Hand-over after the visit to the university's lunar mobility group.

They need one module of a train of light rovers for field trials: a four-wheel inching rover. It drives normally, and when it digs in, one pair of wheels holds while the other pair is moved away from it or drawn back. Four modules make a set; they want one set a year.

What they ask for:
- Transport rack: at most 1,000 mm long with the wheels straight, 650 mm wide, and 450 mm high without payload.
- At most 14 kg, plus 1.5 kg (15 N) of test equipment on top.
- 0.25 m/s on the flat, and a 20° slope of dry sand. A jammed wheel may see 5 Nm.
- Inching on level sand: at least 140 mm a stroke, in 15 s or less.
- All wheels on the ground with 150 mm rocks under two diagonally opposite wheels when running straight, or under one wheel when steering.
- A full turn inside a 2.2 m circle.
- 12.8 V supply, 105 W at most, 30 minutes at that draw. Battery change in the field with one hex key.
- Fine sand and full sun; shade the electronics.
- An emergency stop on top that cuts all drives, leaves the computer on and never resets itself.

The neighbouring module's coupler exists. It comes down from above: a 20 mm stem with a head 80 mm across and 33 mm thick, which seats 135 mm (±5) above level ground. We must catch it 60 mm off to either side. Seen from our rover, its three sprung charging contacts lie 22 left/26 up, 0/17 up and 23 right/24 up from the stem, in mm. Our contacts must be dead when undocked.

Aim for €3,000 of material and bought parts a module, with no money for tooling.

The maker is a general prototype workshop: machining, welding, printing, woodwork, sheet metal and sewing, with outside foundries, moulders, coaters and electronics assemblers.

# The design

**What the ground asks of the drives**

1. *Wheel torque.* At the mass limit the rover weighs 15.5 × 9.81 = 152 N. On 20° of sand, with an assumed rolling resistance of 0.2, it needs 152 × (0.34 + 0.19) = 81 N. On 220 mm wheels that is 81 × 0.11 / 4 = 2.2 Nm each. I take a bought 32 mm gearmotor rated 2.4 Nm at 26 rpm, which gives 0.30 m/s.

2. *Wheels.* The holding axle must bite, so each wheel has 18 sheet-metal channels with 36 fins. Two rim rings and two six-spoked spiders carry them, and a 0.46 mm skin closes the drum. A cast or moulded wheel needs tooling.

3. *Hubs.* The motor shaft carries torque only. A stainless hub in two sealed 6901 bearings takes the wheel's weight. The 2 × 2 × 20 key sees 2.4 Nm / 3 mm = 800 N on 18 × 0.8 mm: 56 MPa, or 116 MPa at 5 Nm.

**Two axles that follow the ground**

4. *Steering.* Fixed axles would have to skid. With 0.6 friction that takes 0.6 × 152 × 0.27 = 25 Nm, and the four motors at rated torque give 4 × 21.8 N × 0.223 = 19 Nm. Steering motors would work, but add two drives to the cost. So each axle swings freely ±30° about a vertical pin, and unequal wheel speeds steer it.

5. *Roll.* A 150 mm rock tilts an axle by asin(150/446) = 20°, and two diagonal rocks need 39°. One roll joint is too little, so both axles roll on 8 mm shafts in bought pillow blocks. Axle B stops at 26°, axle A at 21°.

6. *Keeping the box upright.* With both joints free, the box would flop over. Two springs of 4.5 N/mm, 60 mm below the roll axis of axle A, give 2 × 4.5 × 60² = 32 Nm/rad, and about 38 with their preload. Box and payload, an estimated 46 N at no more than 0.2 m, topple with 9 Nm/rad.

7. *Keeping the wheels off the box.* The box overlaps the wheels of axle A lengthwise. A pad under the rail sets the 21° stop. When steered, a wheel would strike sooner, so a 10 mm pin in the spine's nose stands in a shaped gate in the dock plate. It cuts the roll that lifts the inner wheel to an estimated 13° at 15° of yaw and 3° at full lock.

8. *Yaw stop.* A blow is estimated at 28 Nm. The pin's lug bears at 26 to 31 mm radius, so it sees 28 / 0.0285 = 980 N. The lower bearing, with its leverage of 1.25, sees 1,230 N against a static rating of 1,460 N. A lug that bore at 23 mm would put 1,520 N on it and overload it.

**A spine that pushes and stays put**

9. *Layout.* Open linear rails would collect sand, and a scissor linkage has many pins to seal. I choose two standard square aluminium tubes, 38.1 and 28.6 mm, one inside the other on acetal guides, with the screw inside. The nut and its carrier set the inner tube's size.

10. *Screw.* A ball screw would run back and need a brake. A Tr12×3 screw has a lead angle of 5.2°, below a friction angle of about 8.8°, so it locks. With 0.45 Nm and 36.5% efficiency the nut pushes 2π × 0.45 × 0.365 / 0.003 = 344 N; 280 N is left after the guides. Two held wheels resist at most 2 × 5 / 0.11 = 91 N. At 300 rpm it moves 15 mm/s.

11. *Stroke.* The wheelbase runs from 485 to 645 mm. Drawn in and at full lock, the inner wheels stay over 10 mm apart.

12. *Sand.* A pleated cloth gaiter with felt collars covers the slide, and a felt wiper presses on the inner tube.

**Catching the neighbour, carrying the load**

13. *Dock.* An upright fork has a 24 mm slot for the 20 mm stem, centred 25 mm above the wheel axis. Its prongs open to about 86 mm from the middle and flare forward 25°. The gap behind it is 37.5 mm. Three brass studs in an acetal disc meet the contacts. They are 6 mm high and pass through the 2.66 mm dock plate, so they stand 3.3 mm into the gap and leave 34.2 mm for the 33 mm head. Test that the head goes down freely with 1.2 mm of play, and that the sprung contacts reach the studs and clear the steel dock plate on the way down. A diode keeps them dead when undocked.

14. *Box.* The cost aim decides: laser-cut 4 mm plywood with finger joints, not a welded metal case. It stands on a folded aluminium pedestal that holds the battery low. Quilted foil cloth shades it.

15. *Power.* A 12.8 V, 6 Ah battery feeds three dual drivers through separate fuses. The stop button opens a relay's coil circuit; a second relay keeps it open until the start button is pressed.

**Cables across moving joints**

16. Looms to axle B hang in an S between box and axle, with slack for full stroke, yaw and roll. Seven P-clips, four of them on axle B, take the pull. The spine motor's leads pass between encoder and rail, clear of the swinging post.

**Making four a year**

- Laser-cut plate, drilled or tapped after: end plates, rim rings, post caps, dock plate.
- Laser-cut and folded 5052 sheet: grousers, spiders, pedestal, fork.
- Turned: hubs, bearing housings, yaw pins, roll shafts, studs.
- Milled: posts, spine blocks, spring anchors, acetal guides.
- Sawn stock: slot-profile rails, square tubes.
- Laser-cut cloth, felt, foam and rubber; covers and sleeves are sewn.
- Bought: motors, bearings, lead screw, sensors, ready-made boards, battery, switches, springs' wire and fasteners.

**Assembly and service**

1. Build screw, thrust bearings, nut and tubes; add motor, mouth bush and wiper.
2. Fit nut bar, sleeve, pedestal foot and nose, then the yaw pins.
3. Stack cap, bearings and circlip on each pin in the open; lower the post over them. Then close the cloth socks and the gaiter round the spine.
4. Load the rails with T-nuts, join them with the drive units, and hang each axle on its roll shaft.
5. Fit springs, dock, box, battery, boards and lid.
6. Fit the covers; screw the wheel halves to the hubs, then skin and grousers.
7. Lay the looms, run every joint to its stops, and teach the angle sensors.

For a battery change, open zip and lid, undo two M3 strap screws, pull the leads and lift the battery by its ribbon.

**Check against the brief**

- Length: met, 645 + 119 (fork) + 130 (tail) = 894 mm at full stroke with the wheels straight.
- Width: met, 568 mm over screw heads. Height: met, 387 mm over the stop button.
- Mass: met by estimate, 12 kg; to be weighed.
- Payload: met; 15 N in mid-lid gives 15 × 212 / 4 / 613 = 1.3 MPa, against about 10 MPa for thin plywood across its grain.
- Speed: met, 0.30 m/s. Slope: 87 N available against 81 N at the mass limit; to be tested in sand.
- Jammed wheel: not shown for the motor. There are 116 MPa on the key, 5 / (3 × 0.016) = 104 N on each hub screw and 5 / (4 × 0.013) = 96 N on each motor screw. But the shaft, only 4.8 mm thick at its keyseat, sees 16 × 5 / (π × 0.0048³) = 230 MPa in shear, about where plain C45 steel yields. The motor's maker must state that shaft and gearhead bear 5 Nm, or a stronger motor is needed.
- Inching: the slide gives 160 mm in 11 s, but its end switches lie 3 mm before each stop; the 154 mm between them leave 14 mm for slip; to be tested in sand.
- Rocks: met straight, with 47° of twist. When steering, one rock needs up to about 29° at full lock; axle B gives 26° and axle A an estimated 3°. That leaves no margin: before release the box must be raised and the gate widened, for which the height limit leaves 450 - 387 = 63 mm; then this is to be tested.
- Turning: met, 1.9 m circle with the spine fully out.
- Power: motors and computers add up to 103.5 W, which leaves 1.5 W for sensors and losses. Drivers that lose 2% take 2 W alone, and the wheel brakes will add to that, so the controller must cap the total draw at 105 W, by the drivers' current sensing, which isn't set up yet; without the spine, motors and computers take 85.5 W. Lest the cap cut the wheel torque on a slope, the four brakes may take 3 W each, which leaves 105 - 85.5 - 12 = 7.5 W for losses and sensors; to be measured. Running time: 77 Wh / 105 W = 44 minutes, met.
- Battery change: met by layout. Emergency stop and dead contacts: provided for in the circuit; to be tested. Holding on a slope after a stop: missed until the wheels can be braked.
- Coupler: slot met, 24 mm for the 20 mm stem; catch met, 86 mm against 60 + 10; height met, as the stem rests at 110 + 25 - 2 = 133 mm. Room for the head, with its 1.2 mm of play, and self-centring are to be tested.
- Sand and sun: to be tested; first the heat that boards and battery leave in the closed, wadded box must be worked out.
- Cost: not costed; parts and material must be priced before release. Free steering, stock profiles, bought pillow blocks, the plywood box and the absence of tooling serve it; the wheel brakes will add to it.

Trade-offs, which I accept unless I say otherwise:
- The gaiter hangs only about 17 mm above level ground when drawn in, and will drag in ruts. This one stays open: it needs more but shallower folds below, or a skid, and neither is in the model yet.
- The wheels have no brakes; the controller must hold them while inching. With the drives cut on a 20° slope, only gear friction and sand hold back 152 × 0.34 = 52 N. That I don't accept: before release the wheels must get spring-applied brakes, fed through the stop relay and tested on a 20° ramp at full mass. Behind the encoders there is no room for them, so the wheel motors' 68 mm cans must shrink to the spine motor's 44 mm; check that a brake fits into the 24 mm gained and that 2.4 Nm at 26 rpm remain. Each brake must hold 52 × 0.11 / 4 = 1.4 Nm at its wheel. It also needs two leads, and motor and encoder already take all six poles of their plug, so plug and looms have to be worked out again.
- At full stroke the two guides are only 34 mm apart, or 60 mm from middle to middle.
- At full lock, rated wheel torque may lean the loaded box by 5°.
- At axle B's roll stop, post and encoder nearly meet, so no lead may lie there.
- The S of looms might swing onto a steered wheel, though a tie binds all five looms 66 mm from the box and 30 mm off the centre line. Check this before the first drive; if it does, the tie must move.

The wheel brakes, the raised box and the wider gate are still missing from the model below. I won't release it before they are in.

design.py (build123d, millimetres) builds the pieces and their assembly, and ends with product, the parts list, where each made piece names the folder of its shop programs. Its other words: bodies: what moves as one, the first standing still; joins: how the copies of a body hold; joints: a tree, each at 0 in the pose drawn; holds_by: the pair that keeps a setting, or hand, or load; stops: copies that meet at the end of a range; couples: gears, screws, belts and cables; rolls: how it runs on the floor; springs: their two ends; cables: drawn only; order: each copy with the way it comes from, and how far; show: about six seconds of the product at work; along: threaded on before the wire is fixed; slings: cloth or cord fast to two bodies; yearly: how many are made in a year; spec: the ratings, loads, sizes and flows of such a product; drives: what moves each axis; tools: tool points with their payload; unit: two parts of one bought reducer or screw. Part 1 of 4:

FILE: design.py
"""Four-wheel inching rover: two axles, free in yaw and roll, on a telescoping spine."""

import math
from collections import namedtuple

from build123d import *


# ---------------------------------------------------------------- pose, degrees
PITCH = 16.8  # axle B about its wheels
ROLL_B, YAW_B = -21.7, -19.1
YAW_A, ROLL_A = -7.6, 7.6
SPOKE_B, SPOKE_A = -26, -30.5
LID_AJAR = 1.5

# ---------------------------------------------------------------- general
WHEELBASE = 540
LEAD_IN = 0.4
PLATE_3, PLATE_5, PLATE_6 = 3.04, 4.76, 6.35  # stock plate
PITCH_OF = {2.5: 0.45, 3: 0.5, 4: 0.7, 5: 0.8, 8: 1.25}
CLEAR = {2.5: 2.7, 3: 3.4, 4: 4.5, 5: 5.5}
CLINCH_HOLE = {3: 4.2, 4: 5.4}
SINK = 2.24  # ISO 10642 head, in diameters

# ---------------------------------------------------------------- wheel
WHEEL_MID, WHEEL_W = 223, 116
DRUM_R, FIN_R = 100, 110
GROUSERS, SPOKES = 18, 6
GROUSER_T, GROUSER_W, FIN_H = 0.76, 19, 9.6
TAB_W, TAB_H = 15, 10
FIN_LENGTH = WHEEL_W - 4 * GROUSER_T - 0.4
RING_R, RING_BORE_R, RING_SCREW_R = DRUM_R - GROUSER_T, 90, 94.5
RING_IN = WHEEL_W / 2 - GROUSER_T - PLATE_3  # a ring's inner face, from the wheel's middle
SKIN_T, SKIN_W, SKIN_TURN = 0.46, 112.6, 359.6  # its edges lie on the rim rings
SPIDER_T, SPOKE_W, SPOKE_ROOT, SPOKE_KNEE, SPOKE_TIP, SPOKE_NOTCH = 1.52, 20, 29.5, 88.5, 99.3, 4
HUB_PILOT, HUB_SCREW_R, HUB_D, HUB_T, HUB_RELIEF = 11, 16, 38, 6, 7
RING_PIN, RING_PIN_L, RING_PIN_OFF = 2, 5, 5.5  # two pins centre each ring on its spider, under the grousers' tabs

# ---------------------------------------------------------------- axle; z = 0 on the wheel axis, +x toward the middle of the spine
RAIL, RAIL_HALF, RAIL_X, RAIL_Z = 20, 185, 25, 17
RAIL_TOP, RAIL_BOTTOM, RAIL_SIDE = RAIL_Z + RAIL / 2, RAIL_Z - RAIL / 2, RAIL_X + RAIL / 2
RAIL_SLOT = [(10, 3.1), (8.2, 3.1), (8.2, 5.5), (6.5, 5.5), (3.8, 2.8)]  # half of a 6 mm T-slot
RAIL_CORNER, RAIL_PORT = 1.5, 4.2
MOTOR_D, MOTOR_PILOT, MOTOR_SCREW_R = 32, 16, 13  # face of a 32 mm planetary gearhead
MOTOR_SHAFT, MOTOR_FLAT, SPINE_SHAFT_L, WHEEL_SHAFT_L, SHAFT_PLAY = 6, 2.5, 20, 28, 0.02
KEY, KEY_L, KEY_FROM, KEYSEAT_R, KEYSEAT_TIGHT, KEYWAY_R = 2, 20, 6.5, 1.8, 0.02, 4  # DIN 6885 A key on a wheel motor's shaft: 56 MPa at rated torque
WHEEL_GEARHEAD_L, WHEEL_CAN_L = 45, 68
JOURNAL, SEAT, SEAT_W, SHOULDER, LIP = 12, 24, 6, 15, 20  # sealed 6901 bearings
CLIP_GROOVE, CLIP_W = 11.5, 1.1  # DIN 471, 12 mm
SPACER_L = 4
HOUSING_D, HOUSING_L, HOUSING_FLANGE_D, HOUSING_FLANGE_T, HOUSING_SCREW_R = 32, 24, 51, 4, 22
HOUSING_BORE_L = 2 * (SPACER_L + SEAT_W)
HOUSING_ANGLES = (90, 210, 330)
HUB_END, HUB_BORE_L = 1.5, 23
HUB_FACE = WHEEL_MID - SPIDER_T - RAIL_HALF - PLATE_5  # from the end plate
FELT_D, FELT_T = 28, 2
P_CLIP_BORES, P_CLIP_T, P_CLIP_SCREW = {"Loom clip": 7, "Small loom clip": 5}, 1.2, 11  # a tenth under the leads that they grip
# A P-clip on the inner rail takes each loom's pull: axle, size, y of its screw, and the way that the leads run through it
P_CLIPS = {
    "near A": ("A", "Loom clip", -72, -90), "far A": ("A", "Loom clip", 76, 90),
    "near": ("B", "Loom clip", 72, 90), "far": ("B", "Loom clip", -47, 180), "spine": ("B", "Loom clip", 47, 180), "sensors": ("B", "Small loom clip", -69, 180),
}

# ---------------------------------------------------------------- pivots
PILLOW_H, PILLOW_PITCH, PILLOW_FOOT = 15, 42, 5  # KP08 pillow block
ROLL_Z = RAIL_TOP + PILLOW_H
ROLL_SHAFT, ROLL_FLAT, ROLL_FLAT_HALF, ROLL_ENDS = 7.98, 3.5, 20, (-29, 36.5)
SPINE_Z, OUTER, INNER, TUBE_WALL = -44, 38.1, 28.575, 1.587  # square tubes 1-1/2 and 1-1/8 inch, wall 1/16
SPINE_TOP = SPINE_Z + OUTER / 2
PIN_FLANGE_D, PIN_FLANGE_T, PIN_NECK_L, PIN_PILOT, PIN_PILOT_L, PIN_SCREW = 38, 4, 4.5, 10, 1.4, 10.5
POST_W, POST_TOP, POST_TOP_HALF, POST_HALF, POST_KNEE = 28, 52, 14, 29, -3
POST_BOTTOM = SPINE_TOP + PIN_FLANGE_T + PIN_NECK_L
YAW_SPACER_L = 13.5
YAW_STACK = 2 * SEAT_W + YAW_SPACER_L
POCKET_TOP = 26  # the yaw sensor sits in a closed pocket over the bearings, out of the sand
YAW_SENSOR_H, YAW_SENSOR_FLAT, YAW_SENSOR_SCREWS, SENSOR_GAP = 13, 7, [(3.5, -6.6), (-3.5, -6.6)], 1.45
SENSOR_LEAD, SENSOR_LEAD_Z = 3, 19
# The sensor slides in through a window in the post's flank with its lead trailing; a slit rubber plug shuts the window
WINDOW, WINDOW_Z, WINDOW_CORNER, WINDOW_PLUG_Y, WINDOW_PLUG_T = (22, 15), 18, 3, 15, 5
PIN_L = POCKET_TOP - YAW_SENSOR_H - SENSOR_GAP - SPINE_TOP
POST_GRUB_X, COLLAR_GRUB_X = 8, 8.6
CAP_SCREW_Y, CAP_BORE, YAW_LIMIT, LUG_W, LUG_TOP = 24.5, 21, 30, 10, 8  # yaw stop
LUG_R, LUG_FOOT, LUG_LAND, LUG_RELIEF = 31, 4.2, 26, 0.5  # the lug reaches out over the sleeve and bears at its tip only, which spares the bearings
DOWEL, DOWEL_SEAT = 4, 3.97
CAP_DOWELS, CAP_DOWEL_L, CAP_DOWEL_DEPTH, CAP_DOWEL_BORE = [(-8, -20), (-8, 20)], 12, 8.5, 4.02  # they take the blows on the yaw stop
STOP_Y, STOP_Z, STOP_DEPTH, BUFFER_D, BUFFER_L = 17, -10, 8, 8, 7  # roll stops
STOP_PAD_L, STOP_PAD_T, STOP_PAD_SCREW = 90, 3.42, 15
# A pin in the spine's nose stands in a gate in the dock plate. Yaw moves it across the gate and uses up the roll
# that lifts the inner wheel toward the box: 21 degrees straight, 13 at 15 of yaw, 3 at full lock
GATE_PIN, GATE_PIN_L, GATE_PIN_BORE, GATE_PIN_SEAT, GATE_Z = 10, 55, 9.96, 17, -40
GATE_HALF, GATE_TOP, GATE_BOTTOM, GATE_HORN = 35, -26, -50, 15
ROLL_SENSOR_SCREWS, SENSOR_PLATE_SCREW = [(7, -7), (-7, 7)], 17
MAGNET_D, MAGNET_T = 4, 2
SPRING_X, SPRING_EYE_Y, SPRING_EYE, EYE_RIM = -25, 24, 4, 5  # centring springs
ANCHOR_EYE_Y, ANCHOR_W, ANCHOR_H, ANCHOR_T, ANCHOR_LIP, ANCHOR_CORNER = 176, 11, 24, 5, 3, 3
ANCHOR_TOE, ANCHOR_SCREW, ANCHOR_HEEL = -26, -11, 8.8  # along the rail, from the eye
# From seat to seat a spring is 148 long on level ground and 129 to 172 at the roll stops. At 4.5 N/mm it pulls 95 N, and 7 to 200 N:
# at most 410 MPa in the coils and 770 in the hooks. Together 38 Nm/rad: at full lock the rated wheel torque leans the loaded box by 5 degrees
SPRING_WIRE, SPRING_D, SPRING_COILS = 3, 20, 32
SPRING_FREE = (SPRING_COILS + 1) * SPRING_WIRE + 2 * (SPRING_D - 2 * SPRING_WIRE)  # inside its two full loops

# ---------------------------------------------------------------- spine; x = 0 on the yaw axis of axle B
STROKE_IN, STROKE_OUT = 55, 105  # drawn in and at full lock, the inner wheels stay 11 apart
TUBE_PLAY = 0.3  # what goes into a tube is milled to this much under that tube's measured bore
GUIDE, CARRIER = (round(tube - 2 * TUBE_WALL - TUBE_PLAY, 1) for tube in (OUTER, INNER))
SCREW_D, SCREW_LEAD = 12, 3
THRUST_SEAT, THRUST_W, THRUST_JOURNAL, THRUST_LIP = 22, 7, 8, 16  # 608 bearings
BLOCK, BLOCK_FROM, BLOCK_TO, BLOCK_SCREW_X, MOTOR_PLATE_SCREW = GUIDE, -16, 34, 20, 14
MOUTH = -260
SPINE_GEARHEAD_L, SPINE_CAN_L = 28, 44
LOCK_THREAD_L, SCREW_END = 9.5, 18
COUPLING_D, COUPLING_FROM, COUPLING_L = 14, LOCK_THREAD_L + 0.3, 24
NUT_BOSS, NUT_FLANGE, NUT_BODY_D, NUT_BODY_L, NUT_SCREW = 4, 5, 18, 21, 9
CARRIER_L, CARRIER_SCREW = 45, 33
CARRIER_X = BLOCK_FROM - STROKE_IN - NUT_BOSS - NUT_FLANGE
PISTON_L, BUSH_L, BUSH_FLANGE, BUSH_PIN_X, BUSH_PIN, GUIDE_RELIEF = 20, 21, 10, 10, 3, 3.5
BUSH_HEAD, BUSH_CORNER, WIPER_T, WIPER_GRIP, WIPER_PLATE_T, WIPER_PLATE_GAP, WIPER_SCREW = 43, 8, 3, 0.3, 1.52, 0.6, 18
SCREW_TIP = CARRIER_X - CARRIER_L - STROKE_OUT
STEADY_D, STEADY_L = CARRIER - TUBE_PLAY, 10
NOSE_SPIGOT_L, NOSE_SCREW = 25, 14
INNER_L = WHEELBASE - OUTER / 2 + CARRIER_X - PISTON_L
FOOT_L, FOOT_W, FOOT_H, FOOT_BOLT, FOOT_SCREWS = 80, 25.4, 19.05, 20, (33, 8)
NUT_BAR, NUT_BAR_L = 23.812, 70  # lies in the inner tube: the foot's bolts clamp the tube's top wall from side wall to side wall

# ---------------------------------------------------------------- sleeve
CLOTH_T, SEAM, NARROW_SEAM, LAP_GAP = 1, 10, 6, 0.05  # lapped seams; the laser seals the cloth's edges
SLEEVE_R, SLEEVE_FROM, SLEEVE_TO = 20.3, 22, 198  # from the yaw axis of axle A
SOCK_HALF, SOCK_DEEP, SOCK_CORNER, SOCK_FROM, SOCK_TO = 24, 22, 7, 43, 129
SOCK_PAD, DRAIN_D, DRAINS = (30, 24, SOCK_DEEP - OUTER / 2), 8, (24, 11)
LEAD_SLOT, LEAD_SLOT_Z = (28, 10), 15  # in the saddle's near wall, under the edge of the tube that swings up to the encoder
GAITER_T, GAITER_FROM, GAITER_TO, GAITER_WAIST = 0.5, SLEEVE_TO - SEAM - WHEELBASE, -34, 27.7
# how far each fold stands out, in the upper and in the lower strips: either has cloth for the whole stroke
FOLDS = [(12, 17), (19, 10), (10, 18), (17, 12), (11, 16), (16, 10), (10, 19), (20, 12), (17, 18), (11, 7)]
CUFF_L, CUFF_GRIP = 10, 0.4  # felt collars shut both ends of the gaiter and the mouth of the tail sock

# ---------------------------------------------------------------- box; x = 0 in its middle
BOX_X = 147  # from the yaw axis of axle A
BOX_L, BOX_W, BOX_FLOOR, BOX_TOP, PLY = 212, 230, 125.5, 243, 4
BOX_H = BOX_TOP - BOX_FLOOR
FINGERS = 5
PEDESTAL_L, PEDESTAL_W, PEDESTAL_T, PEDESTAL_FLANGE, PEDESTAL_SCREWS = 120, 90, 2.28, 64, (40, 57)
PEDESTAL_Z = SPINE_Z + INNER / 2 + FOOT_H
WELL = (98, 78)
TRAY, TRAY_T, STANDOFF_L = (200, 218), 1.52, 10
TRAY_Z = BOX_FLOOR + PLY
BOARD_Z, BOARD_T = TRAY_Z + STANDOFF_L, 1.6
BATTERY, FOAM_T, FOAM_SQUEEZE, COLLAR_UP, COLLAR_T, COLLAR_GRIP = (90, 70, 101), 8, 2.5, 70, 10, 0.5
BATTERY_Z = PEDESTAL_Z + PEDESTAL_T + FOAM_T - FOAM_SQUEEZE
STRAP_W, STRAP_HALF, STRAP_SCREW = 20, 40, 58
RIBBON_W, RIBBON_T, RIBBON_TOP, FINGER_HOLE = 28, 0.5, BOARD_Z + 20, 20
POWER_BOARD = (180, 52)
# keyed upright headers on the power board: x and y of their middle, series, poles
TERMINALS = {
    "battery": (-72, 17, "XT60", 2), "main switch": (-37, 17, "XT60", 2), "axle A": (17, 17, "XT30", 2), "axle B": (37, 17, "XT30", 2), "spine": (57, 17, "XT30", 2),
    "charge": (-81, 5, "VH", 2), "dock": (-81, -7, "VH", 3), "sense": (-63.5, -21, "XH", 3), "logic": (-46, -20, "XH", 2), "stop": (-36, -20, "XH", 2), "start": (-26, -20, "XH", 2),
}
MODULE, MODULE_SCREWS = (48, 42), [(x, y) for x in (-21, 21) for y in (-17.5, 17.5)]
# places on the tray and screw holes of each board
BOARDS = {
    "Power board": ([(0, -82)], [(x, y) for x in (-86, 0, 86) for y in (-22, 22)]),
    "Computer": ([(7, 79)], [(x, y) for x in (-39, 19) for y in (-24.5, 24.5)]),  # Raspberry Pi, 58 x 49
    "Motor driver": ([(-75, 33), (75, 33), (75, -33)], MODULE_SCREWS),  # axle A, axle B, spine
    "Converter": ([(-88, 82)], [(-7, -18), (7, 18)]),
    "Controller": ([(-75, -33)], MODULE_SCREWS),
}
PLUG_SIZES = {"Power plug": (10, 5), "Signal plug": (10, 4), "Motor plug": (14, 5.6)}
PLUG_L, PLUG_NIP, SOCKET_WALL, SOCKET_FLOOR, SOCKET_DEPTH = 9, 0.02, 0.8, 1, 4
INPUTS = ["roll A", "yaw A", "link A", "roll B", "yaw B", "link B", "switch in", "switch out", "link spine", "sense", "USB"]
# keyed upright sockets on the bought boards: x, y, plug
SOCKETS = {
    "Motor driver": {**{name: (x, 12, "Power plug") for x, name in zip((-14, 0, 14), ("motor 1", "motor 2", "supply"))},
                     **{name: (x, -12, "Signal plug") for x, name in zip((-14, 0, 14), ("encoder 1", "encoder 2", "link"))}},
    "Converter": {"in": (0, -11, "Power plug"), "out": (0, 11, "Power plug")},
    "Controller": {name: (14 * (k % 3 - 1), 12 - 8 * (k // 3), "Signal plug") for k, name in enumerate(INPUTS)},
}
USB_A, USB_C = (12, 4.5, 12), (8.3, 2.5, 6.5)  # the plugs' shells: width, height, length
USB_A_AT, USB_C_AT = [(42.5, -1, BOARD_T + z) for z in (4, 12)], (-31.3, -28, BOARD_T + 1.6)  # mouths of the computer's sockets
PORT_A, PORT_B = (76, 180, 30), (62, 190, 42)  # loom ports: y, z, clear bore
# In ports, ties and clips a braid is drawn down tight on its leads, which are 7.8 across in a motor's loom and 5.5 in the sensors'
NECK, SMALL_NECK, NECK_L, DOCK_CABLE, SWITCH_CABLE, BUNDLE_R = 8.5, 6, 9, 5.5, 4, 6
# the cables in each port: y and z from its middle, diameter
THROUGH_A = [(5, -4, NECK), (-7, 4, NECK), (4, 8, DOCK_CABLE)]
THROUGH_B = [(-5, 11, NECK), (-10.5, -4.5, NECK), (3, -12, NECK), (11, 2, SMALL_NECK), (8, 14, SWITCH_CABLE), (14, -9, 3.5)]
PLUG_T, PLUG_TIGHT, PLUG_GRIP, PLUG_SLIT = 6, 1, 0.15, 0.4  # the grip is a share of a cable's diameter
TIES, TIE_W, TIE_T, TIE_BITE, FLARE, FLARE_L = {NECK: "Cable tie", SMALL_NECK: "Small cable tie"}, 2.5, 1.2, 0.5, 4, 8
MOTOR_LEAD, ENCODER_LEAD, FEED, BATTERY_LEAD = 4.8, 3, 6, 4  # 2 x 0.75, 4 x 0.14, 2 x 1.5 and 1 x 2.5 mm2
# The spine's leads are tied to the flanks of the near motor of axle B: diameter, and angle from the motor's top
MOTOR_TIE_Y, MOTOR_TIE_BORE, FLANK_LEADS = 86, MOTOR_D - 2, [(MOTOR_LEAD, 103), (ENCODER_LEAD, 116), (SWITCH_CABLE, -105)]
GROMMET_WALL, GROMMET_LIP, GROMMET_T = 2, 3, 1.5
HINGE_L, HINGE_R, HINGE_LEAF, HINGE_T, HINGE_KNUCKLES, LID_OPEN = 180, 2, 20, 1, 9, 120
WALL_SCREWS, LID_SCREWS, HINGE_SCREW_OFF, TEE_NUT_D = (-80, 0, 80), (-60, -20, 20, 60), 16, 4.2
LID_Z = BOX_TOP + PLY
HINGE_Y, HINGE_Z = BOX_W / 2 + HINGE_R, LID_Z + HINGE_R
STOP_BUTTON, STOP_HOLE = (-80, 77), 22.3  # 22 mm panel hole
# in the wall under the hinge, seen from outside: x, and the thread that goes through
CONTROLS, CONTROLS_Z, CONTROL_PORT = {"Main switch": (-60, 12), "Start button": (-30, 12), "Charge jack": (0, 8)}, 200, 19

# ---------------------------------------------------------------- cover
QUILT_T, QUILT_PUFF, QUILT_PITCH, QUILT_SEAM, QUILT_BORDER, QUILT_CROWN, THREAD_D = 2, 0.28, 30, 0.7, 2.5, 0.8, 0.7
UNDERSIDE_T = 1.5
COVER_BOTTOM, COVER_TOP = 119, 235
COVER_FOLD = COVER_BOTTOM + UNDERSIDE_T + QUILT_T / 2  # the walls' allowances lie on the underside
COVER_H, SKIRT_H = COVER_TOP - COVER_FOLD, COVER_BOTTOM - PEDESTAL_Z
HINGE_COVER_H, LID_COVER_BACK = HINGE_Z - HINGE_LEAF - 1 - COVER_FOLD, HINGE_Y - HINGE_LEAF - 1
ZIP_T, ZIP_TAPE, ZIP_TOOTH, ZIP_PITCH, ZIP_BACK = 1.2, {1: 3.5, -1: 5.5 + SEAM}, 2.5, 4, 95  # tape above and below the teeth
SHIELD_AT, BADGE_AT, BADGE_D = (-99, 180), (-2, 181), 57
PACK, PACK_AT, TAPE_W, TAPE_T, TAPE_X = (90, 42, 18), (3, -42), 13, 0.5, 30
BAG_Y, BAG_T, BAG_MOUTH, LOGGER = 25, 0.5, -100, (80, 44, 45)
PLUGS, METER, METER_AT = [(90, -90), (-80, -26)], (13, 28, 18), (109, -90)
LEAD_TAPE, LEAD_TAPE_AT, USB_AT = (13, 22), [(-64, -72), (-49, -76), (57, -96), (70.5, -96), (92, 68)], (112, 100, -40)

# ---------------------------------------------------------------- dock; X along the axle, Y up from the wheel axis
DOCK_T, DOCK_GAP, DOCK_EAR, DOCK_EAR_TOP, DOCK_WAIST = 2.66, 37.5, 78, 47, 68
DOCK_HALF, DOCK_TOP, DOCK_SHOULDER = 93, 178, 123
DOCK_BOLT_Y, DOCK_BOLT_Z = 63, (RAIL_Z, 38)
DISC_R, DISC_Z, DISC_T, DISC_SCREW_R = 54, 25, 5, 46
FORK_T, FORK_BEND_R = 3.42, 4.5
FORK_BEND, FORK_FLARE, FORK_SLOT, FORK_THROAT, PRONG_L = 57, 25, 12, 22, 94
DOCK_SPACER, ANGLE, ANGLE_T, ANGLE_L = (19.05, 38.1), (19.05, 22.225), 3.175, 30
CONTACTS = [(-22, 51, 30), (0, 42, 55), (23, 49, 100)]  # place, and the way its lead leaves
STUD_D, STUD_L, STUD_HOLE_D, TAB_T, TERMINAL_T = 10, 6, 14, 0.76, 0.8
DOCK_CLIP_SCREW = (43, 100)  # a P-clip holds the dock's cable
# A stud's shank runs through the disc and stands proud of it, so that the screw clamps lug, washer and stud metal to metal
STUD_SEAT, STUD_SHANK, STUD_SHANK_L, STUD_WASHER_D, STUD_WASHER_T = 6, 6.08, DISC_T + 0.1, 9, 0.8

# ================================================================ features

BASE = (Align.CENTER, Align.CENTER, Align.MIN)
SUNK = (Align.CENTER, Align.CENTER, Align.MAX)
UP, DOWN = (0, 0, 1), (0, 0, -1)
Bore = namedtuple("Bore", "at along d depth tap tap_depth sink ream", defaults=(0, 0, 0, False))


def tapped(at, along, size, length, through=False):
    """A tapped hole; a blind one is drilled three pitches deeper."""
    pitch = PITCH_OF[size]
    return Bore(at, along, round(size - pitch, 2), length if through else length + 3 * pitch, size, length)


def countersunk(at, along, size, depth):
    return Bore(at, along, CLEAR[size], depth, sink=SINK * size)


def polar(r, angle):
    return r * math.cos(math.radians(angle)), r * math.sin(math.radians(angle))


def corners(x, y):
    return [(x, y), (-x, y), (-x, -y), (x, -y)]


def mirrored(half):
    """A closed outline from its right half."""
    return half + [(-x, y) for x, y in reversed(half) if x]


def drill(bores):
    """Cuts the holes in the piece that is being built."""
    for b in bores:
        with Locations(Plane(b.at, z_dir=-Vector(b.along)).location):
            Cylinder(b.d / 2, b.depth, align=SUNK, mode=Mode.SUBTRACT)
            if b.tap:
                Cylinder(b.tap / 2, b.tap_depth, align=SUNK, mode=Mode.SUBTRACT)
            if b.sink:
                Cone(b.d / 2, b.sink / 2, (b.sink - b.d) / 2, align=SUNK, mode=Mode.SUBTRACT)


def half_section(points):
    """The face that is revolved about z, from (radius, z) points."""
    return Face(Wire.make_polygon([(r, 0, z) for r, z in points]))


def bush_section(bore, outside, length, edge=LEAD_IN, outer_edge=None):
    a, b, c = bore / 2, outside / 2, outer_edge or edge
    return [(a, edge), (a + edge, 0), (b - c, 0), (b, c), (b, length - c), (b - c, length), (a + edge, length), (a, length - edge)]


def folded(line, t, radius):
    """The section of a sheet t thick that follows the centre line, bent to an inside radius."""
    points = [Vector(p) for p in line]
    ways = [(b - a).normalized() for a, b in zip(points, points[1:])]
    left = [Vector(-w.Y, w.X) for w in ways]
    edges, ends = [], []
    for off in (t / 2, -t / 2):
        first = here = points[0] + left[0] * off
        for k, corner in enumerate(points[1:-1]):
            turn = math.atan2(ways[k].cross(ways[k + 1]).Z, ways[k].dot(ways[k + 1]))
            middle = math.copysign(radius + t / 2, turn)
            centre = corner - ways[k] * abs(middle * math.tan(turn / 2)) + left[k] * middle
            arc = [centre + n * (off - middle) for n in (left[k], (left[k] + left[k + 1]).normalized(), left[k + 1])]
            edges += [Edge.make_line(here, arc[0]), Edge.make_three_point_arc(*arc)]
            here = arc[2]
        ends.append((first, points[-1] + left[-1] * off))
        edges.append(Edge.make_line(here, ends[-1][1]))
    return Face(Wire.combine(edges + [Edge.make_line(a, b) for a, b in zip(*ends)])[0])


def d_section(play=0.0):
    """The spine motor's 6 mm shaft with its flat."""
    with BuildSketch() as shape:
        Circle((MOTOR_SHAFT + play) / 2)
        with Locations((MOTOR_FLAT + play / 2, 0)):
            Rectangle(MOTOR_SHAFT, MOTOR_SHAFT, align=(Align.MIN, Align.CENTER), mode=Mode.SUBTRACT)
    return shape.sketch


D_PLAY = 0.08

# ================================================================ wheel

RING_HOLES = [tapped((*polar(RING_SCREW_R, k * 360 / GROUSERS), PLATE_3), DOWN, 3, PLATE_3, True) for k in range(GROUSERS) if k % (GROUSERS // SPOKES)]
RING_PINS = [(s * RING_SCREW_R, s * RING_PIN_OFF) for s in (1, -1)]
RING_HOLES += [Bore((*p, PLATE_3), DOWN, RING_PIN, PLATE_3) for p in RING_PINS]


def make_rim_ring():
    with BuildPart() as ring:
        with BuildSketch():
            Circle(RING_R)
            Circle(RING_BORE_R, mode=Mode.SUBTRACT)
            with PolarLocations(RING_SCREW_R, SPOKES):
                Circle(CLEAR[3] / 2, mode=Mode.SUBTRACT)
        extrude(amount=PLATE_3)
        drill(RING_HOLES)
    return ring.part


def channel(width, t, leg):
    """Centre line of a U whose underside lies at 0 and whose legs end at leg."""
    return [(-(width - t) / 2, leg), (-(width - t) / 2, t / 2), ((width - t) / 2, t / 2), ((width - t) / 2, leg)]


GROUSER_FINS, GROUSER_TABS = channel(GROUSER_W, GROUSER_T, FIN_H), channel(WHEEL_W, GROUSER_T, -TAB_H)


def make_grouser():
    with BuildPart() as grouser:
        with BuildSketch(Plane.YZ):
            add(folded(GROUSER_FINS, GROUSER_T, GROUSER_T))
        extrude(amount=FIN_LENGTH / 2, both=True)
        with BuildSketch(Plane.XZ):
            add(folded(GROUSER_TABS, GROUSER_T, GROUSER_T))
        extrude(amount=TAB_W / 2, both=True)
        with BuildSketch(Plane.YZ):
            with Locations((0, RING_SCREW_R - DRUM_R)):
                Circle(CLEAR[3] / 2)
        extrude(amount=WHEEL_W, both=True, mode=Mode.SUBTRACT)
    return grouser.part


def rolled(radius, t, x0, x1, turn):
    """A sheet rolled about x through turn degrees, its middle at the bottom."""
    strip = Face(Wire.make_polygon([(x0, 0, -radius), (x1, 0, -radius), (x1, 0, -radius - t), (x0, 0, -radius - t)]))
    return Solid.revolve(strip.rotate(Axis.X, -turn / 2), turn, Axis.X)


def make_tread_skin():
    with BuildPart() as skin:
        add(rolled(DRUM_R - SKIN_T, SKIN_T, -SKIN_W / 2, SKIN_W / 2, SKIN_TURN))
    return skin.part


SPOKE_LINE = [(SPOKE_ROOT - 4, SPIDER_T / 2), (SPOKE_ROOT, SPIDER_T / 2), (SPOKE_KNEE, RING_IN - SPIDER_T / 2), (SPOKE_TIP + 1, RING_IN - SPIDER_T / 2)]


def spider_star(reach):
    with BuildSketch() as star:
        with PolarLocations(reach / 2, SPOKES):
            Rectangle(reach, SPOKE_W)
        fillet([v for v in star.vertices() if math.hypot(v.X, v.Y) < SPOKE_W + 1], SPOKE_NOTCH)
        Circle(HUB_PILOT / 2 + 0.1, mode=Mode.SUBTRACT)
        with PolarLocations(HUB_SCREW_R, SPOKES):
            Circle(CLEAR[3] / 2, mode=Mode.SUBTRACT)
    return star.sketch


def make_spider():
    with BuildPart() as spoke:
        with BuildSketch(Plane.XZ):
            add(folded(SPOKE_LINE, SPIDER_T, SPIDER_T))
        extrude(amount=SPOKE_W / 2, both=True)
        Cylinder(SPOKE_TIP, WHEEL_W, align=BASE, mode=Mode.INTERSECT)
        drill([Bore((RING_SCREW_R, 0, RING_IN), DOWN, CLINCH_HOLE[3], SPIDER_T)])
    with BuildPart() as spider:
        extrude(spider_star(SPOKE_LINE[0][0]), SPIDER_T)
        with PolarLocations(0, SPOKES):
            add(spoke.part)
        drill([Bore((*p, RING_IN), DOWN, RING_PIN, SPIDER_T) for p in RING_PINS])
    return spider.part


# ================================================================ wheel drive; z = 0 on the outer face of the end plate

HUB_TOP = HUB_FACE + 2 * SPIDER_T
HUB_STEM = [(JOURNAL / 2 - LEAD_IN, HUB_END), (JOURNAL / 2, HUB_END + LEAD_IN), (JOURNAL / 2, HOUSING_BORE_L), (SHOULDER / 2, HOUSING_BORE_L),
            (SHOULDER / 2, HUB_FACE - HUB_T), (HUB_D / 2 - LEAD_IN, HUB_FACE - HUB_T), (HUB_D / 2, HUB_FACE - HUB_T + LEAD_IN), (HUB_D / 2, HUB_FACE - LEAD_IN)]
HUB_NOSE = [(HUB_PILOT / 2 - LEAD_IN, HUB_TOP), (HUB_PILOT / 2, HUB_TOP - LEAD_IN), (HUB_PILOT / 2, HUB_FACE), (HUB_D / 2 - LEAD_IN, HUB_FACE), (HUB_D / 2, HUB_FACE - LEAD_IN)]
HUB_BORE = Bore((0, 0, HUB_END), UP, MOTOR_SHAFT, HUB_BORE_L, sink=MOTOR_SHAFT + 2 * LEAD_IN, ream=True)
HUB_HOLES = [tapped((*polar(HUB_SCREW_R, k * 360 / SPOKES), HUB_FACE), DOWN, 3, HUB_T, True) for k in range(SPOKES)]


def clip_groove(top):
    return [(CLIP_GROOVE / 2, top - CLIP_W), (JOURNAL, top - CLIP_W), (JOURNAL, top), (CLIP_GROOVE / 2, top)]


def make_hub():
    with BuildPart() as hub:
        revolve(half_section([(0, HUB_END), *HUB_STEM, *HUB_NOSE[-2::-1], (0, HUB_TOP)]), Axis.Z)
        revolve(half_section(clip_groove(SPACER_L)), Axis.Z, mode=Mode.SUBTRACT)
        drill([HUB_BORE, Bore((0, 0, HUB_TOP), DOWN, HUB_RELIEF, HUB_TOP - HUB_END - HUB_BORE_L), *HUB_HOLES])
        Box(KEYWAY_R, KEY, HUB_TOP, align=(Align.MIN, Align.CENTER, Align.MIN), mode=Mode.SUBTRACT)  # DIN 6885 keyway
    return hub.part


HOUSING_BORE = [(SEAT / 2 + LEAD_IN, 0), (SEAT / 2, LEAD_IN), (SEAT / 2, HOUSING_BORE_L), (LIP / 2, HOUSING_BORE_L), (LIP / 2, HOUSING_L)]
HOUSING_RIM = [(HOUSING_FLANGE_D / 2 - LEAD_IN, 0), (HOUSING_FLANGE_D / 2, LEAD_IN), (HOUSING_FLANGE_D / 2, HOUSING_FLANGE_T - LEAD_IN)]
HOUSING_BACK = [(HOUSING_D / 2 - 1, HOUSING_L), (HOUSING_D / 2, HOUSING_L - 1), (HOUSING_D / 2, HOUSING_FLANGE_T), (HOUSING_FLANGE_D / 2 - LEAD_IN, HOUSING_FLANGE_T), HOUSING_RIM[-1]]
HOUSING_HOLES = [Bore((*polar(HOUSING_SCREW_R, a), HOUSING_FLANGE_T), DOWN, CLEAR[3], HOUSING_FLANGE_T) for a in HOUSING_ANGLES]


def make_bearing_housing():
    with BuildPart() as housing:
        revolve(half_section(HOUSING_BORE + HOUSING_BACK + HOUSING_RIM[1::-1]), Axis.Z)
        drill(HOUSING_HOLES)
    return housing.part


# Centres the housing on the hole that centres the motor
PILOT_BORE = [(LIP / 2, SPACER_L), (LIP / 2, 1), (5, 1), (5, -2)]
PILOT_RIM = [(SEAT / 2 - 0.02 - LEAD_IN, SPACER_L), (SEAT / 2 - 0.02, SPACER_L - LEAD_IN), (SEAT / 2 - 0.02, 0)]
PILOT_SPIGOT = [(MOTOR_PILOT / 2 - 0.02 - LEAD_IN, -2), (MOTOR_PILOT / 2 - 0.02, LEAD_IN - 2), (MOTOR_PILOT / 2 - 0.02, 0), PILOT_RIM[-1]]


def make_pilot_ring():
    with BuildPart() as ring:
        revolve(half_section(PILOT_BORE + PILOT_SPIGOT + PILOT_RIM[1::-1]), Axis.Z)
    return ring.part


def make_bearing_spacer():
    with BuildPart() as spacer:
        revolve(half_section(bush_section(LIP, SEAT - 0.1, SPACER_L)), Axis.Z)
    return spacer.part


def make_felt_ring():
    with BuildPart() as felt:
        with BuildSketch():
            Circle(FELT_D / 2)
            Circle(SHOULDER / 2, mode=Mode.SUBTRACT)
        extrude(amount=FELT_T)
    return felt.part


MOTOR_SCREWS = [polar(MOTOR_SCREW_R, a) for a in range(45, 360, 90)]
MOTOR_FACE_HOLES = [Bore((0, 0, PLATE_5), DOWN, MOTOR_PILOT, PLATE_5, sink=MOTOR_PILOT + 2 * LEAD_IN, ream=True), *[countersunk((*p, PLATE_5), DOWN, 3, PLATE_5) for p in MOTOR_SCREWS]]
END_PLATE_HOLES = MOTOR_FACE_HOLES + [tapped((*polar(HOUSING_SCREW_R, a), PLATE_5), DOWN, 3, PLATE_5, True) for a in HOUSING_ANGLES]


def make_end_plate():
    with BuildPart() as plate:
        with BuildSketch() as outline:
            Polygon(*mirrored([(HOUSING_D / 2 + 2, -RAIL_TOP), (RAIL_SIDE, RAIL_BOTTOM - 5), (RAIL_SIDE, RAIL_TOP)]), align=None)
            fillet(outline.vertices(), 5)
            with Locations((-RAIL_X, RAIL_Z), (RAIL_X, RAIL_Z)):
                Circle(CLEAR[5] / 2, mode=Mode.SUBTRACT)
        extrude(amount=PLATE_5)
        drill(END_PLATE_HOLES)
    return plate.part


# ================================================================ axle and pivots

RAIL_HOLES = [Bore((0, 0, s * RAIL_HALF), (0, 0, -s), RAIL_PORT, 18, 5, 14) for s in (1, -1)]


def rail_section():
    with BuildSketch() as section:
        RectangleRounded(RAIL, RAIL, RAIL_CORNER)
        with PolarLocations(0, 4):
            Polygon(*RAIL_SLOT, *[(u, -v) for u, v in reversed(RAIL_SLOT)], align=None, mode=Mode.SUBTRACT)
        Circle(RAIL_PORT / 2, mode=Mode.SUBTRACT)
    return section.sketch


def make_rail():
    with BuildPart() as rail:
        extrude(rail_section(), RAIL_HALF, both=True)
        drill(RAIL_HOLES)
    return rail.part


POST_OUTLINE = mirrored([(POST_HALF, POST_BOTTOM), (POST_HALF, POST_KNEE), (POST_TOP_HALF, POST_TOP)])
POST_CORNER = 2
POST_SIDE_HOLES = [Bore((POST_W / 2, 0, ROLL_Z), (-1, 0, 0), 8, POST_W, ream=True), *[Bore((POST_W / 2, y, STOP_Z), (-1, 0, 0), DOWEL_SEAT, STOP_DEPTH, ream=True) for y in (-STOP_Y, STOP_Y)]]
POST_HOLES = [*[tapped((x, 0, POST_TOP), DOWN, 4, POST_TOP - ROLL_Z - 3, True) for x in (-POST_GRUB_X, POST_GRUB_X)],
              *[Bore((x, y, POST_TOP), DOWN, CLEAR[3], POST_TOP - POCKET_TOP + 0.5) for x, y in YAW_SENSOR_SCREWS],
              *[tapped((0, y, POST_BOTTOM), UP, 3, 10) for y in (-CAP_SCREW_Y, CAP_SCREW_Y)]]
POST_DOWEL_HOLES = [Bore((*p, POST_BOTTOM), UP, DOWEL_SEAT, CAP_DOWEL_DEPTH, ream=True) for p in CAP_DOWELS]
WINDOW_PLANE = Plane((0, 0, WINDOW_Z), x_dir=(-1, 0, 0), z_dir=(0, 1, 0))


def post_outline():
    with BuildSketch() as outline:
        Polygon(*POST_OUTLINE, align=None)
        fillet(outline.vertices().group_by(Axis.Y)[-1], POST_CORNER)
    return outline.sketch


def window_outline(out=0):
    with BuildSketch() as outline:
        RectangleRounded(WINDOW[0] + 2 * out, WINDOW[1] + 2 * out, WINDOW_CORNER + out)
    return outline.sketch


def make_post():
    with BuildPart() as post:
        extrude(Plane.YZ * post_outline(), POST_W / 2, both=True)
        drill([Bore((0, 0, POST_BOTTOM), UP, SEAT, YAW_STACK, sink=SEAT + 2 * LEAD_IN), Bore((0, 0, POST_BOTTOM), UP, LIP, POCKET_TOP - POST_BOTTOM)])
        extrude(WINDOW_PLANE * window_outline(), POST_HALF, mode=Mode.SUBTRACT)
        drill(POST_SIDE_HOLES + POST_HOLES + POST_DOWEL_HOLES)
    return post.part


def make_window_plug():
    with BuildPart() as plug:
        with BuildSketch():
            add(window_outline(PLUG_TIGHT / 2))
            with Locations((0, SENSOR_LEAD_Z - WINDOW_Z)):
                Circle(SENSOR_LEAD * (1 - PLUG_GRIP) / 2, mode=Mode.SUBTRACT)
                Rectangle(PLUG_SLIT, WINDOW[1], align=(Align.CENTER, Align.MAX), mode=Mode.SUBTRACT)
        extrude(amount=WINDOW_PLUG_T)
    return plug.part


CAP_HOLES = [*[countersunk((0, y, 0), UP, 3, PLATE_3) for y in (-CAP_SCREW_Y, CAP_SCREW_Y)],
             *[Bore((*p, PLATE_3), DOWN, CAP_DOWEL_BORE, PLATE_3, sink=DOWEL + 0.6, ream=True) for p in CAP_DOWELS]]


def make_post_cap():  # holds the yaw bearings in, limits the yaw and takes the centring springs
    with BuildPart() as cap:
        with BuildSketch():
            Circle(LUG_R)
            with Locations((SPRING_X, 0)):
                SlotCenterToCenter(2 * SPRING_EYE_Y, 2 * EYE_RIM, rotation=90)
            Circle(CAP_BORE / 2, mode=Mode.SUBTRACT)
            flank = (LUG_W + 0.1) / 2  # the lug's flanks meet the lands at the outer end of this gap
            side = [Vector(p).rotate(Axis.Z, YAW_LIMIT) for p in ((0, flank + LUG_RELIEF), (LUG_LAND - 1, flank + LUG_RELIEF), (LUG_LAND, flank), (2 * LUG_R, flank))]
            Polygon(*[(p.X, -p.Y) for p in side], *[(p.X, p.Y) for p in side[::-1]], align=None, mode=Mode.SUBTRACT)
            with Locations((SPRING_X, -SPRING_EYE_Y), (SPRING_X, SPRING_EYE_Y)):
                Circle(SPRING_EYE / 2, mode=Mode.SUBTRACT)
        extrude(amount=PLATE_3)
        drill(CAP_HOLES)
    return cap.part


def make_yaw_spacer():
    with BuildPart() as spacer:
        revolve(half_section(bush_section(LIP, SEAT - 0.1, YAW_SPACER_L)), Axis.Z)
    return spacer.part


INNER_SPACER = bush_section(JOURNAL + 0.1, LIP - 0.4, YAW_SPACER_L, 0.3, 2)  # its thick middle centres the outer spacer while the post goes on


def make_inner_spacer():
    with BuildPart() as spacer:
        revolve(half_section(INNER_SPACER), Axis.Z)
    return spacer.part


PIN_SEAT = PIN_FLANGE_T + PIN_NECK_L
PIN_GROOVE = PIN_SEAT + YAW_STACK + CLIP_W
PIN_STEM = [(JOURNAL / 2 - LEAD_IN, PIN_L), (JOURNAL / 2, PIN_L - LEAD_IN), (JOURNAL / 2, PIN_SEAT), (SHOULDER / 2, PIN_SEAT), (SHOULDER / 2, LUG_TOP), (LUG_R, LUG_TOP), (LUG_R, LUG_FOOT)]
PIN_SPIGOT = [(PIN_PILOT / 2 - 0.02 - LEAD_IN, -PIN_PILOT_L), (PIN_PILOT / 2 - 0.02, LEAD_IN - PIN_PILOT_L), (PIN_PILOT / 2 - 0.02, 0), (PIN_FLANGE_D / 2, 0), (PIN_FLANGE_D / 2, LUG_FOOT), PIN_STEM[-1]]
PIN_HOLES = [countersunk((*p, PIN_FLANGE_T), DOWN, 3, PIN_FLANGE_T) for p in corners(PIN_SCREW, PIN_SCREW)]
MAGNET_POCKET = MAGNET_D + 0.1


def lug_outline():
    """The yaw pin's neck with its stop lug."""
    with BuildSketch() as outline:
        Circle(SHOULDER / 2)
        Rectangle(LUG_R + 1, LUG_W, align=(Align.MIN, Align.CENTER))
        fillet([v for v in outline.vertices() if 0 < v.X < SHOULDER / 2 and abs(v.Y) > 1], SHOULDER / 2)
    return outline.sketch


def make_yaw_pin():
    with BuildPart() as pin:
        revolve(half_section([(0, PIN_L), *PIN_STEM, *PIN_SPIGOT[-2::-1], (0, -PIN_PILOT_L)]), Axis.Z)
        revolve(half_section(clip_groove(PIN_GROOVE)), Axis.Z, mode=Mode.SUBTRACT)
        with BuildSketch(Plane.XY.offset(PIN_FLANGE_T)):
            Circle(2 * LUG_R)
            add(lug_outline(), mode=Mode.SUBTRACT)
        extrude(amount=LUG_TOP - PIN_FLANGE_T, mode=Mode.SUBTRACT)
        drill([Bore((0, 0, PIN_L), DOWN, MAGNET_POCKET, MAGNET_T), *PIN_HOLES])
    return pin.part


def make_roll_shaft():
    with BuildPart() as shaft:
        with Locations((0, 0, ROLL_ENDS[0])):
            Cylinder(ROLL_SHAFT / 2, ROLL_ENDS[1] - ROLL_ENDS[0], align=BASE)
        chamfer(shaft.edges().filter_by(GeomType.CIRCLE), LEAD_IN)
        with Locations((0, ROLL_FLAT + 1, 0)):
            Box(ROLL_SHAFT, 2, 2 * ROLL_FLAT_HALF, mode=Mode.SUBTRACT)
        drill([Bore((0, 0, ROLL_ENDS[1]), DOWN, MAGNET_POCKET, MAGNET_T)])
    return shaft.part


SENSOR_PLATE_HOLES = [countersunk((x, ROLL_Z + y, 0), UP, 3, PLATE_3) for x, y in ROLL_SENSOR_SCREWS]

def make_sensor_plate():
    with BuildPart() as plate:
        with BuildSketch() as outline:
            foot = SENSOR_PLATE_SCREW + 7
            Polygon(*mirrored([(foot, RAIL_Z - 8), (foot, RAIL_Z + 8), (12.5, RAIL_Z + 8), (12.5, ROLL_Z + 12.5)]), align=None)
            fillet(outline.vertices(), 2.5)
            with Locations((0, ROLL_Z)):
                Circle(5, mode=Mode.SUBTRACT)
            with Locations((-SENSOR_PLATE_SCREW, RAIL_Z), (SENSOR_PLATE_SCREW, RAIL_Z)):
                Circle(CLEAR[4] / 2, mode=Mode.SUBTRACT)
        extrude(amount=PLATE_3)
        drill(SENSOR_PLATE_HOLES)
    return plate.part


STOP_PAD_HOLES = [countersunk((0, y, 0), UP, 4, STOP_PAD_T) for y in (-STOP_PAD_SCREW, STOP_PAD_SCREW)]


def make_stop_pad():  # stops the roll of axle A before its wheels, running straight, reach the box
    with BuildPart() as pad:
        with BuildSketch():
            RectangleRounded(RAIL - 1, STOP_PAD_L, 2)
        extrude(amount=STOP_PAD_T)
        drill(STOP_PAD_HOLES)
    return pad.part


ANCHOR_HOLES = [Bore((ANCHOR_SCREW, 0, 0), (0, 1, 0), CLEAR[4], ANCHOR_T), Bore((0, ANCHOR_H, 0), (0, -1, 0), SPRING_EYE, ANCHOR_LIP + ANCHOR_CORNER)]


def anchor_outline():
    """x outward along the rail from the eye, y down from the rail: a foot, a back, and a lip that reaches into the spring's loop."""
    back, lip = ANCHOR_HEEL - ANCHOR_T, ANCHOR_H - ANCHOR_LIP
    with BuildSketch() as outline:
        Polygon((ANCHOR_TOE, 0), (ANCHOR_HEEL, 0), (ANCHOR_HEEL, ANCHOR_H), (-EYE_RIM, ANCHOR_H), (-EYE_RIM, lip), (back, lip), (back, ANCHOR_T), (ANCHOR_TOE, ANCHOR_T), align=None)
        fillet([v for v in outline.vertices() if math.isclose(v.X, back)], ANCHOR_CORNER)
    return outline.sketch


def make_spring_anchor():
    with BuildPart() as anchor:
        extrude(anchor_outline(), ANCHOR_W / 2, both=True)
        drill(ANCHOR_HOLES)
    return anchor.part


def make_spring(length):  # from seat to seat, its loops included
    with BuildPart() as spring:
        Cylinder(SPRING_D / 2, length, align=BASE)
        Cylinder(SPRING_D / 2 - SPRING_WIRE, length, align=BASE, mode=Mode.SUBTRACT)
    return spring.part


# ================================================================ spine, along x


def pin_seat(top, depth):
    """The tapped holes for a yaw pin's flange."""
    return [tapped((*p, top), DOWN, 3, depth) for p in corners(PIN_SCREW, PIN_SCREW)]


def through_walls(x, across, hole):
    """A hole in each side wall of a square tube."""
    return [Bore((x, s * across / 2, 0), (0, -s, 0), hole, TUBE_WALL) for s in (1, -1)]


def square_tube(across):
    with BuildSketch(Plane.YZ) as section:
        Rectangle(across, across)
        Rectangle(across - 2 * TUBE_WALL, across - 2 * TUBE_WALL, mode=Mode.SUBTRACT)
    return section.sketch


OUTER_HOLES = [Bore((0, 0, OUTER / 2), DOWN, PIN_PILOT, TUBE_WALL, sink=PIN_PILOT + 0.6, ream=True), *[Bore((*p, OUTER / 2), DOWN, CLEAR[3], TUBE_WALL) for p in corners(PIN_SCREW, PIN_SCREW)],
               *through_walls(BLOCK_SCREW_X, OUTER, CLEAR[4]), *through_walls(MOUTH + BUSH_PIN_X, OUTER, BUSH_PIN)]


def make_outer_tube():
    with BuildPart() as tube:
        extrude(Pos(MOUTH, 0, 0) * square_tube(OUTER), BLOCK_TO - MOUTH)
        drill(OUTER_HOLES)
    return tube.part


INNER_FROM, INNER_TO = OUTER / 2, OUTER / 2 + INNER_L  # from the yaw axis of axle A
INNER_HOLES = [*through_walls(INNER_FROM + NOSE_SCREW, INNER, CLEAR[4]), *through_walls(INNER_TO + PISTON_L - CARRIER_SCREW, INNER, CLEAR[4]),
               *[Bore((BOX_X + x, 0, INNER / 2), DOWN, CLEAR[5], TUBE_WALL) for x in (-FOOT_BOLT, FOOT_BOLT)]]


def make_inner_tube():
    with BuildPart() as tube:
        extrude(Pos(INNER_FROM, 0, 0) * square_tube(INNER), INNER_L)
        drill(INNER_HOLES)
    return tube.part


NOSE_HOLES = [Bore((-OUTER / 2, 0, GATE_Z - SPINE_Z), (1, 0, 0), GATE_PIN_BORE, GATE_PIN_SEAT, sink=GATE_PIN_BORE + 2 * LEAD_IN, ream=True),
              Bore((0, 0, OUTER / 2), DOWN, PIN_PILOT, 4, sink=PIN_PILOT + 2 * LEAD_IN, ream=True), *pin_seat(OUTER / 2, 9),
              *[tapped((INNER_FROM + NOSE_SCREW, s * CARRIER / 2, 0), (0, -s, 0), 4, 8) for s in (1, -1)]]


def guide_outline(across):
    """The section of what slides or sits in a square tube."""
    with BuildSketch() as outline:
        RectangleRounded(across, across, 1)
    return outline.sketch


def make_nose_block():
    with BuildPart() as nose:
        Box(OUTER, OUTER, OUTER)
        extrude(Plane.YZ.offset(INNER_FROM) * guide_outline(CARRIER), NOSE_SPIGOT_L)
        chamfer(nose.faces().sort_by(Axis.X)[-1].edges(), LEAD_IN)
        drill(NOSE_HOLES)
    return nose.part


THRUST_FLOOR = -2 * THRUST_W
THRUST_BORE = [(THRUST_SEAT / 2 + LEAD_IN, BLOCK_TO), (THRUST_SEAT / 2, BLOCK_TO - LEAD_IN), (THRUST_SEAT / 2, THRUST_FLOOR), (THRUST_LIP / 2, THRUST_FLOOR), (THRUST_LIP / 2, BLOCK_FROM)]
BLOCK_HOLES = [*pin_seat(BLOCK / 2, 7.5), *[tapped((BLOCK_SCREW_X, s * BLOCK / 2, 0), (0, -s, 0), 4, (BLOCK - THRUST_SEAT) / 2 + 0.5, True) for s in (1, -1)],
               *[tapped((BLOCK_TO, *p), (-1, 0, 0), 3, 8) for p in corners(MOTOR_PLATE_SCREW, MOTOR_PLATE_SCREW)]]


def make_thrust_block():
    with BuildPart() as block:
        extrude(Plane.YZ.offset(BLOCK_FROM) * guide_outline(BLOCK), BLOCK_TO - BLOCK_FROM)
        with BuildSketch():
            Polygon((BLOCK_TO, 0), *[(x, r) for r, x in THRUST_BORE], (BLOCK_FROM, 0), align=None)
        revolve(axis=Axis.X, mode=Mode.SUBTRACT)
        drill(BLOCK_HOLES)
    return block.part


THRUST_SLEEVE = bush_section(19, THRUST_SEAT - 0.1, BLOCK_TO, 0.3)


def make_thrust_sleeve():
    with BuildPart() as sleeve:
        revolve(half_section(THRUST_SLEEVE), Axis.Z)
    return sleeve.part


def make_motor_plate():
    with BuildPart() as plate:
        with BuildSketch():
            RectangleRounded(OUTER, OUTER, 2)
            with Locations(*corners(MOTOR_PLATE_SCREW, MOTOR_PLATE_SCREW)):
                Circle(CLEAR[3] / 2, mode=Mode.SUBTRACT)
        extrude(amount=PLATE_5)
        drill(MOTOR_PLATE_HOLES)
    return plate.part


MOTOR_PLATE_HOLES = [MOTOR_FACE_HOLES[0], *[countersunk((*polar(MOTOR_SCREW_R, a), PLATE_5), DOWN, 3, PLATE_5) for a in range(0, 360, 90)]]


def make_coupling():
    with BuildPart() as coupling:
        Cylinder(COUPLING_D / 2, COUPLING_L, align=BASE)
        chamfer(coupling.edges().filter_by(GeomType.CIRCLE), LEAD_IN)
        extrude(d_section(D_PLAY), COUPLING_L, mode=Mode.SUBTRACT)
    return coupling.part


CARRIER_HOLES = [Bore((0, 0, 0), (-1, 0, 0), SCREW_D + 1, CARRIER_L), Bore((0, 0, 0), (-1, 0, 0), NUT_BODY_D + 0.5, NUT_BODY_L + 1),
                 *[tapped((0, *p), (-1, 0, 0), 3, 8.5) for p in corners(NUT_SCREW, NUT_SCREW)],
                 *[tapped((-CARRIER_SCREW, s * CARRIER / 2, 0), (0, -s, 0), 4, (CARRIER - SCREW_D) / 2, True) for s in (1, -1)]]


def make_nut_carrier():
    with BuildPart() as carrier:
        extrude(Plane.YZ * guide_outline(CARRIER), -CARRIER_L)
        drill(CARRIER_HOLES)
    return carrier.part


def guide_opening(across):
    """A square opening whose corners are relieved for the cutter."""
    with BuildSketch() as opening:
        Rectangle(across, across)
        reach = across / 2 - GUIDE_RELIEF / math.sqrt(2) + 0.1
        with Locations(*corners(reach, reach)):
            Circle(GUIDE_RELIEF)
    return opening.sketch


PISTON_OPENING, BUSH_OPENING = CARRIER + 0.1, INNER + 0.3

PISTON_MAGNET = Bore((-GUIDE / 2, 0, PISTON_L / 2), (1, 0, 0), MAGNET_D - 0.1, MAGNET_T + 0.3)  # works the end switches through the tube's wall


def make_piston_ring():
    with BuildPart() as ring:
        extrude(guide_outline(GUIDE), PISTON_L)
        chamfer(ring.faces().sort_by(Axis.Z)[-1].edges(), LEAD_IN)
        extrude(guide_opening(PISTON_OPENING), PISTON_L, mode=Mode.SUBTRACT)
        drill([PISTON_MAGNET])
    return ring.part


BUSH_HOLES = [Bore((s * GUIDE / 2, 0, BUSH_PIN_X), (-s, 0, 0), BUSH_PIN + 0.2, (GUIDE - BUSH_OPENING) / 2) for s in (1, -1)]  # the tips of two pins stand in them
WIPER_SCREWS = [polar(WIPER_SCREW, a) for a in range(0, 360, 90)]
BUSH_HOLES += [tapped((*p, -BUSH_FLANGE), UP, 2.5, 6.5) for p in WIPER_SCREWS]


def bush_head():
    with BuildSketch() as outline:
        RectangleRounded(BUSH_HEAD, BUSH_HEAD, BUSH_CORNER)
    return outline.sketch


def make_mouth_bush():
    with BuildPart() as bush:
        extrude(guide_outline(GUIDE), BUSH_L)
        chamfer(bush.faces().sort_by(Axis.Z)[-1].edges(), LEAD_IN)
        extrude(bush_head(), -BUSH_FLANGE)
        extrude(guide_opening(BUSH_OPENING), BUSH_L, both=True, mode=Mode.SUBTRACT)
        drill(BUSH_HOLES)
    return bush.part


def wiper_frame(opening, t):
    with BuildPart() as wiper:
        with BuildSketch():
            add(bush_head())
            Rectangle(opening, opening, mode=Mode.SUBTRACT)
            with Locations(*WIPER_SCREWS):
                Circle(CLEAR[2.5] / 2, mode=Mode.SUBTRACT)
        extrude(amount=t)
    return wiper.part


def make_wiper():  # presses on the inner tube all round, and covers the bush's corner reliefs
    return wiper_frame(INNER - 2 * WIPER_GRIP, WIPER_T)


def make_wiper_plate():
    return wiper_frame(INNER + 2 * WIPER_PLATE_GAP, WIPER_PLATE_T)


def make_steady():  # guides the screw's tip, and ends the stroke
    with BuildPart() as steady:
        revolve(half_section(bush_section(CLEAR[5], STEADY_D, STEADY_L)), Axis.Z)
    return steady.part


FOOT_COUNTERBORE = 5.5
FOOT_HOLES = [*[Bore((x, 0, FOOT_H), DOWN, d, depth) for x in (-FOOT_BOLT, FOOT_BOLT) for d, depth in ((CLEAR[5], FOOT_H), (10, FOOT_COUNTERBORE))],
              *[tapped((*p, FOOT_H), DOWN, 4, 10) for p in corners(*FOOT_SCREWS)]]


def make_pedestal_foot():
    with BuildPart() as foot:
        Box(FOOT_L, FOOT_W, FOOT_H, align=BASE)
        drill(FOOT_HOLES)
    return foot.part


NUT_BAR_HOLES = [tapped((x, 0, 0), DOWN, 5, 12) for x in (-FOOT_BOLT, FOOT_BOLT)]


def make_nut_bar():
    with BuildPart() as bar:
        Box(NUT_BAR_L, NUT_BAR, NUT_BAR, align=SUNK)
        drill(NUT_BAR_HOLES)
    return bar.part


# ================================================================ cloth: cut flat, folded and sewn

# A piece is a tree of flat facets in the middle of its thickness. An outline runs anticlockwise about its normal, and begins with the
# edge on which it is folded from its parent. cuts: faces that are cut out, by the number of their facet.
Facet = namedtuple("Facet", "parent normal outline")
Cloth = namedtuple("Cloth", "t facets cuts", defaults=({},))
Crease = namedtuple("Crease", "start end angle")  # on the parent, where its flat ends
Sheet = namedtuple("Sheet", "normal level")  # a plane
CREASE_R = 1.5  # in thicknesses, to the middle of the cloth


def clipped(outline, normal, limit):
    """The part of a convex outline that lies behind a straight line."""
    kept = []
    for a, b in zip(outline, outline[1:] + outline[:1]):
        da, db = a.dot(normal) - limit, b.dot(normal) - limit
        if da <= 0:
            kept.append(a)
        if da * db < 0:
            kept.append(a + (b - a) * (da / (da - db)))
    return kept


def sheet(normal, level):
    return Sheet(Vector(normal), level)


def sloping(angle, low, high):
    """The plane that faces angle about z, through two (z, distance from the axis)."""
    normal = Vector(*polar(high[0] - low[0], angle), low[1] - high[1]).normalized()
    return Sheet(normal, normal.dot(Vector(*polar(low[1], angle), low[0])))


def under(plane, t):
    return Sheet(plane.normal, plane.level - t - LAP_GAP)


def facet(parent, plane, *bounds):
    """What the bounds, in their order round it, leave of a plane."""
    outline = []
    for a, b in zip(bounds[-1:] + bounds, bounds):
        ways = a.normal.cross(b.normal), b.normal.cross(plane.normal), plane.normal.cross(a.normal)
        outline.append((ways[0] * plane.level + ways[1] * a.level + ways[2] * b.level) / plane.normal.dot(ways[0]))
    if (outline[1] - outline[0]).cross(outline[2] - outline[1]).dot(plane.normal) < 0:
        outline = outline[1::-1] + outline[:1:-1]
    return Facet(parent, plane.normal, outline)
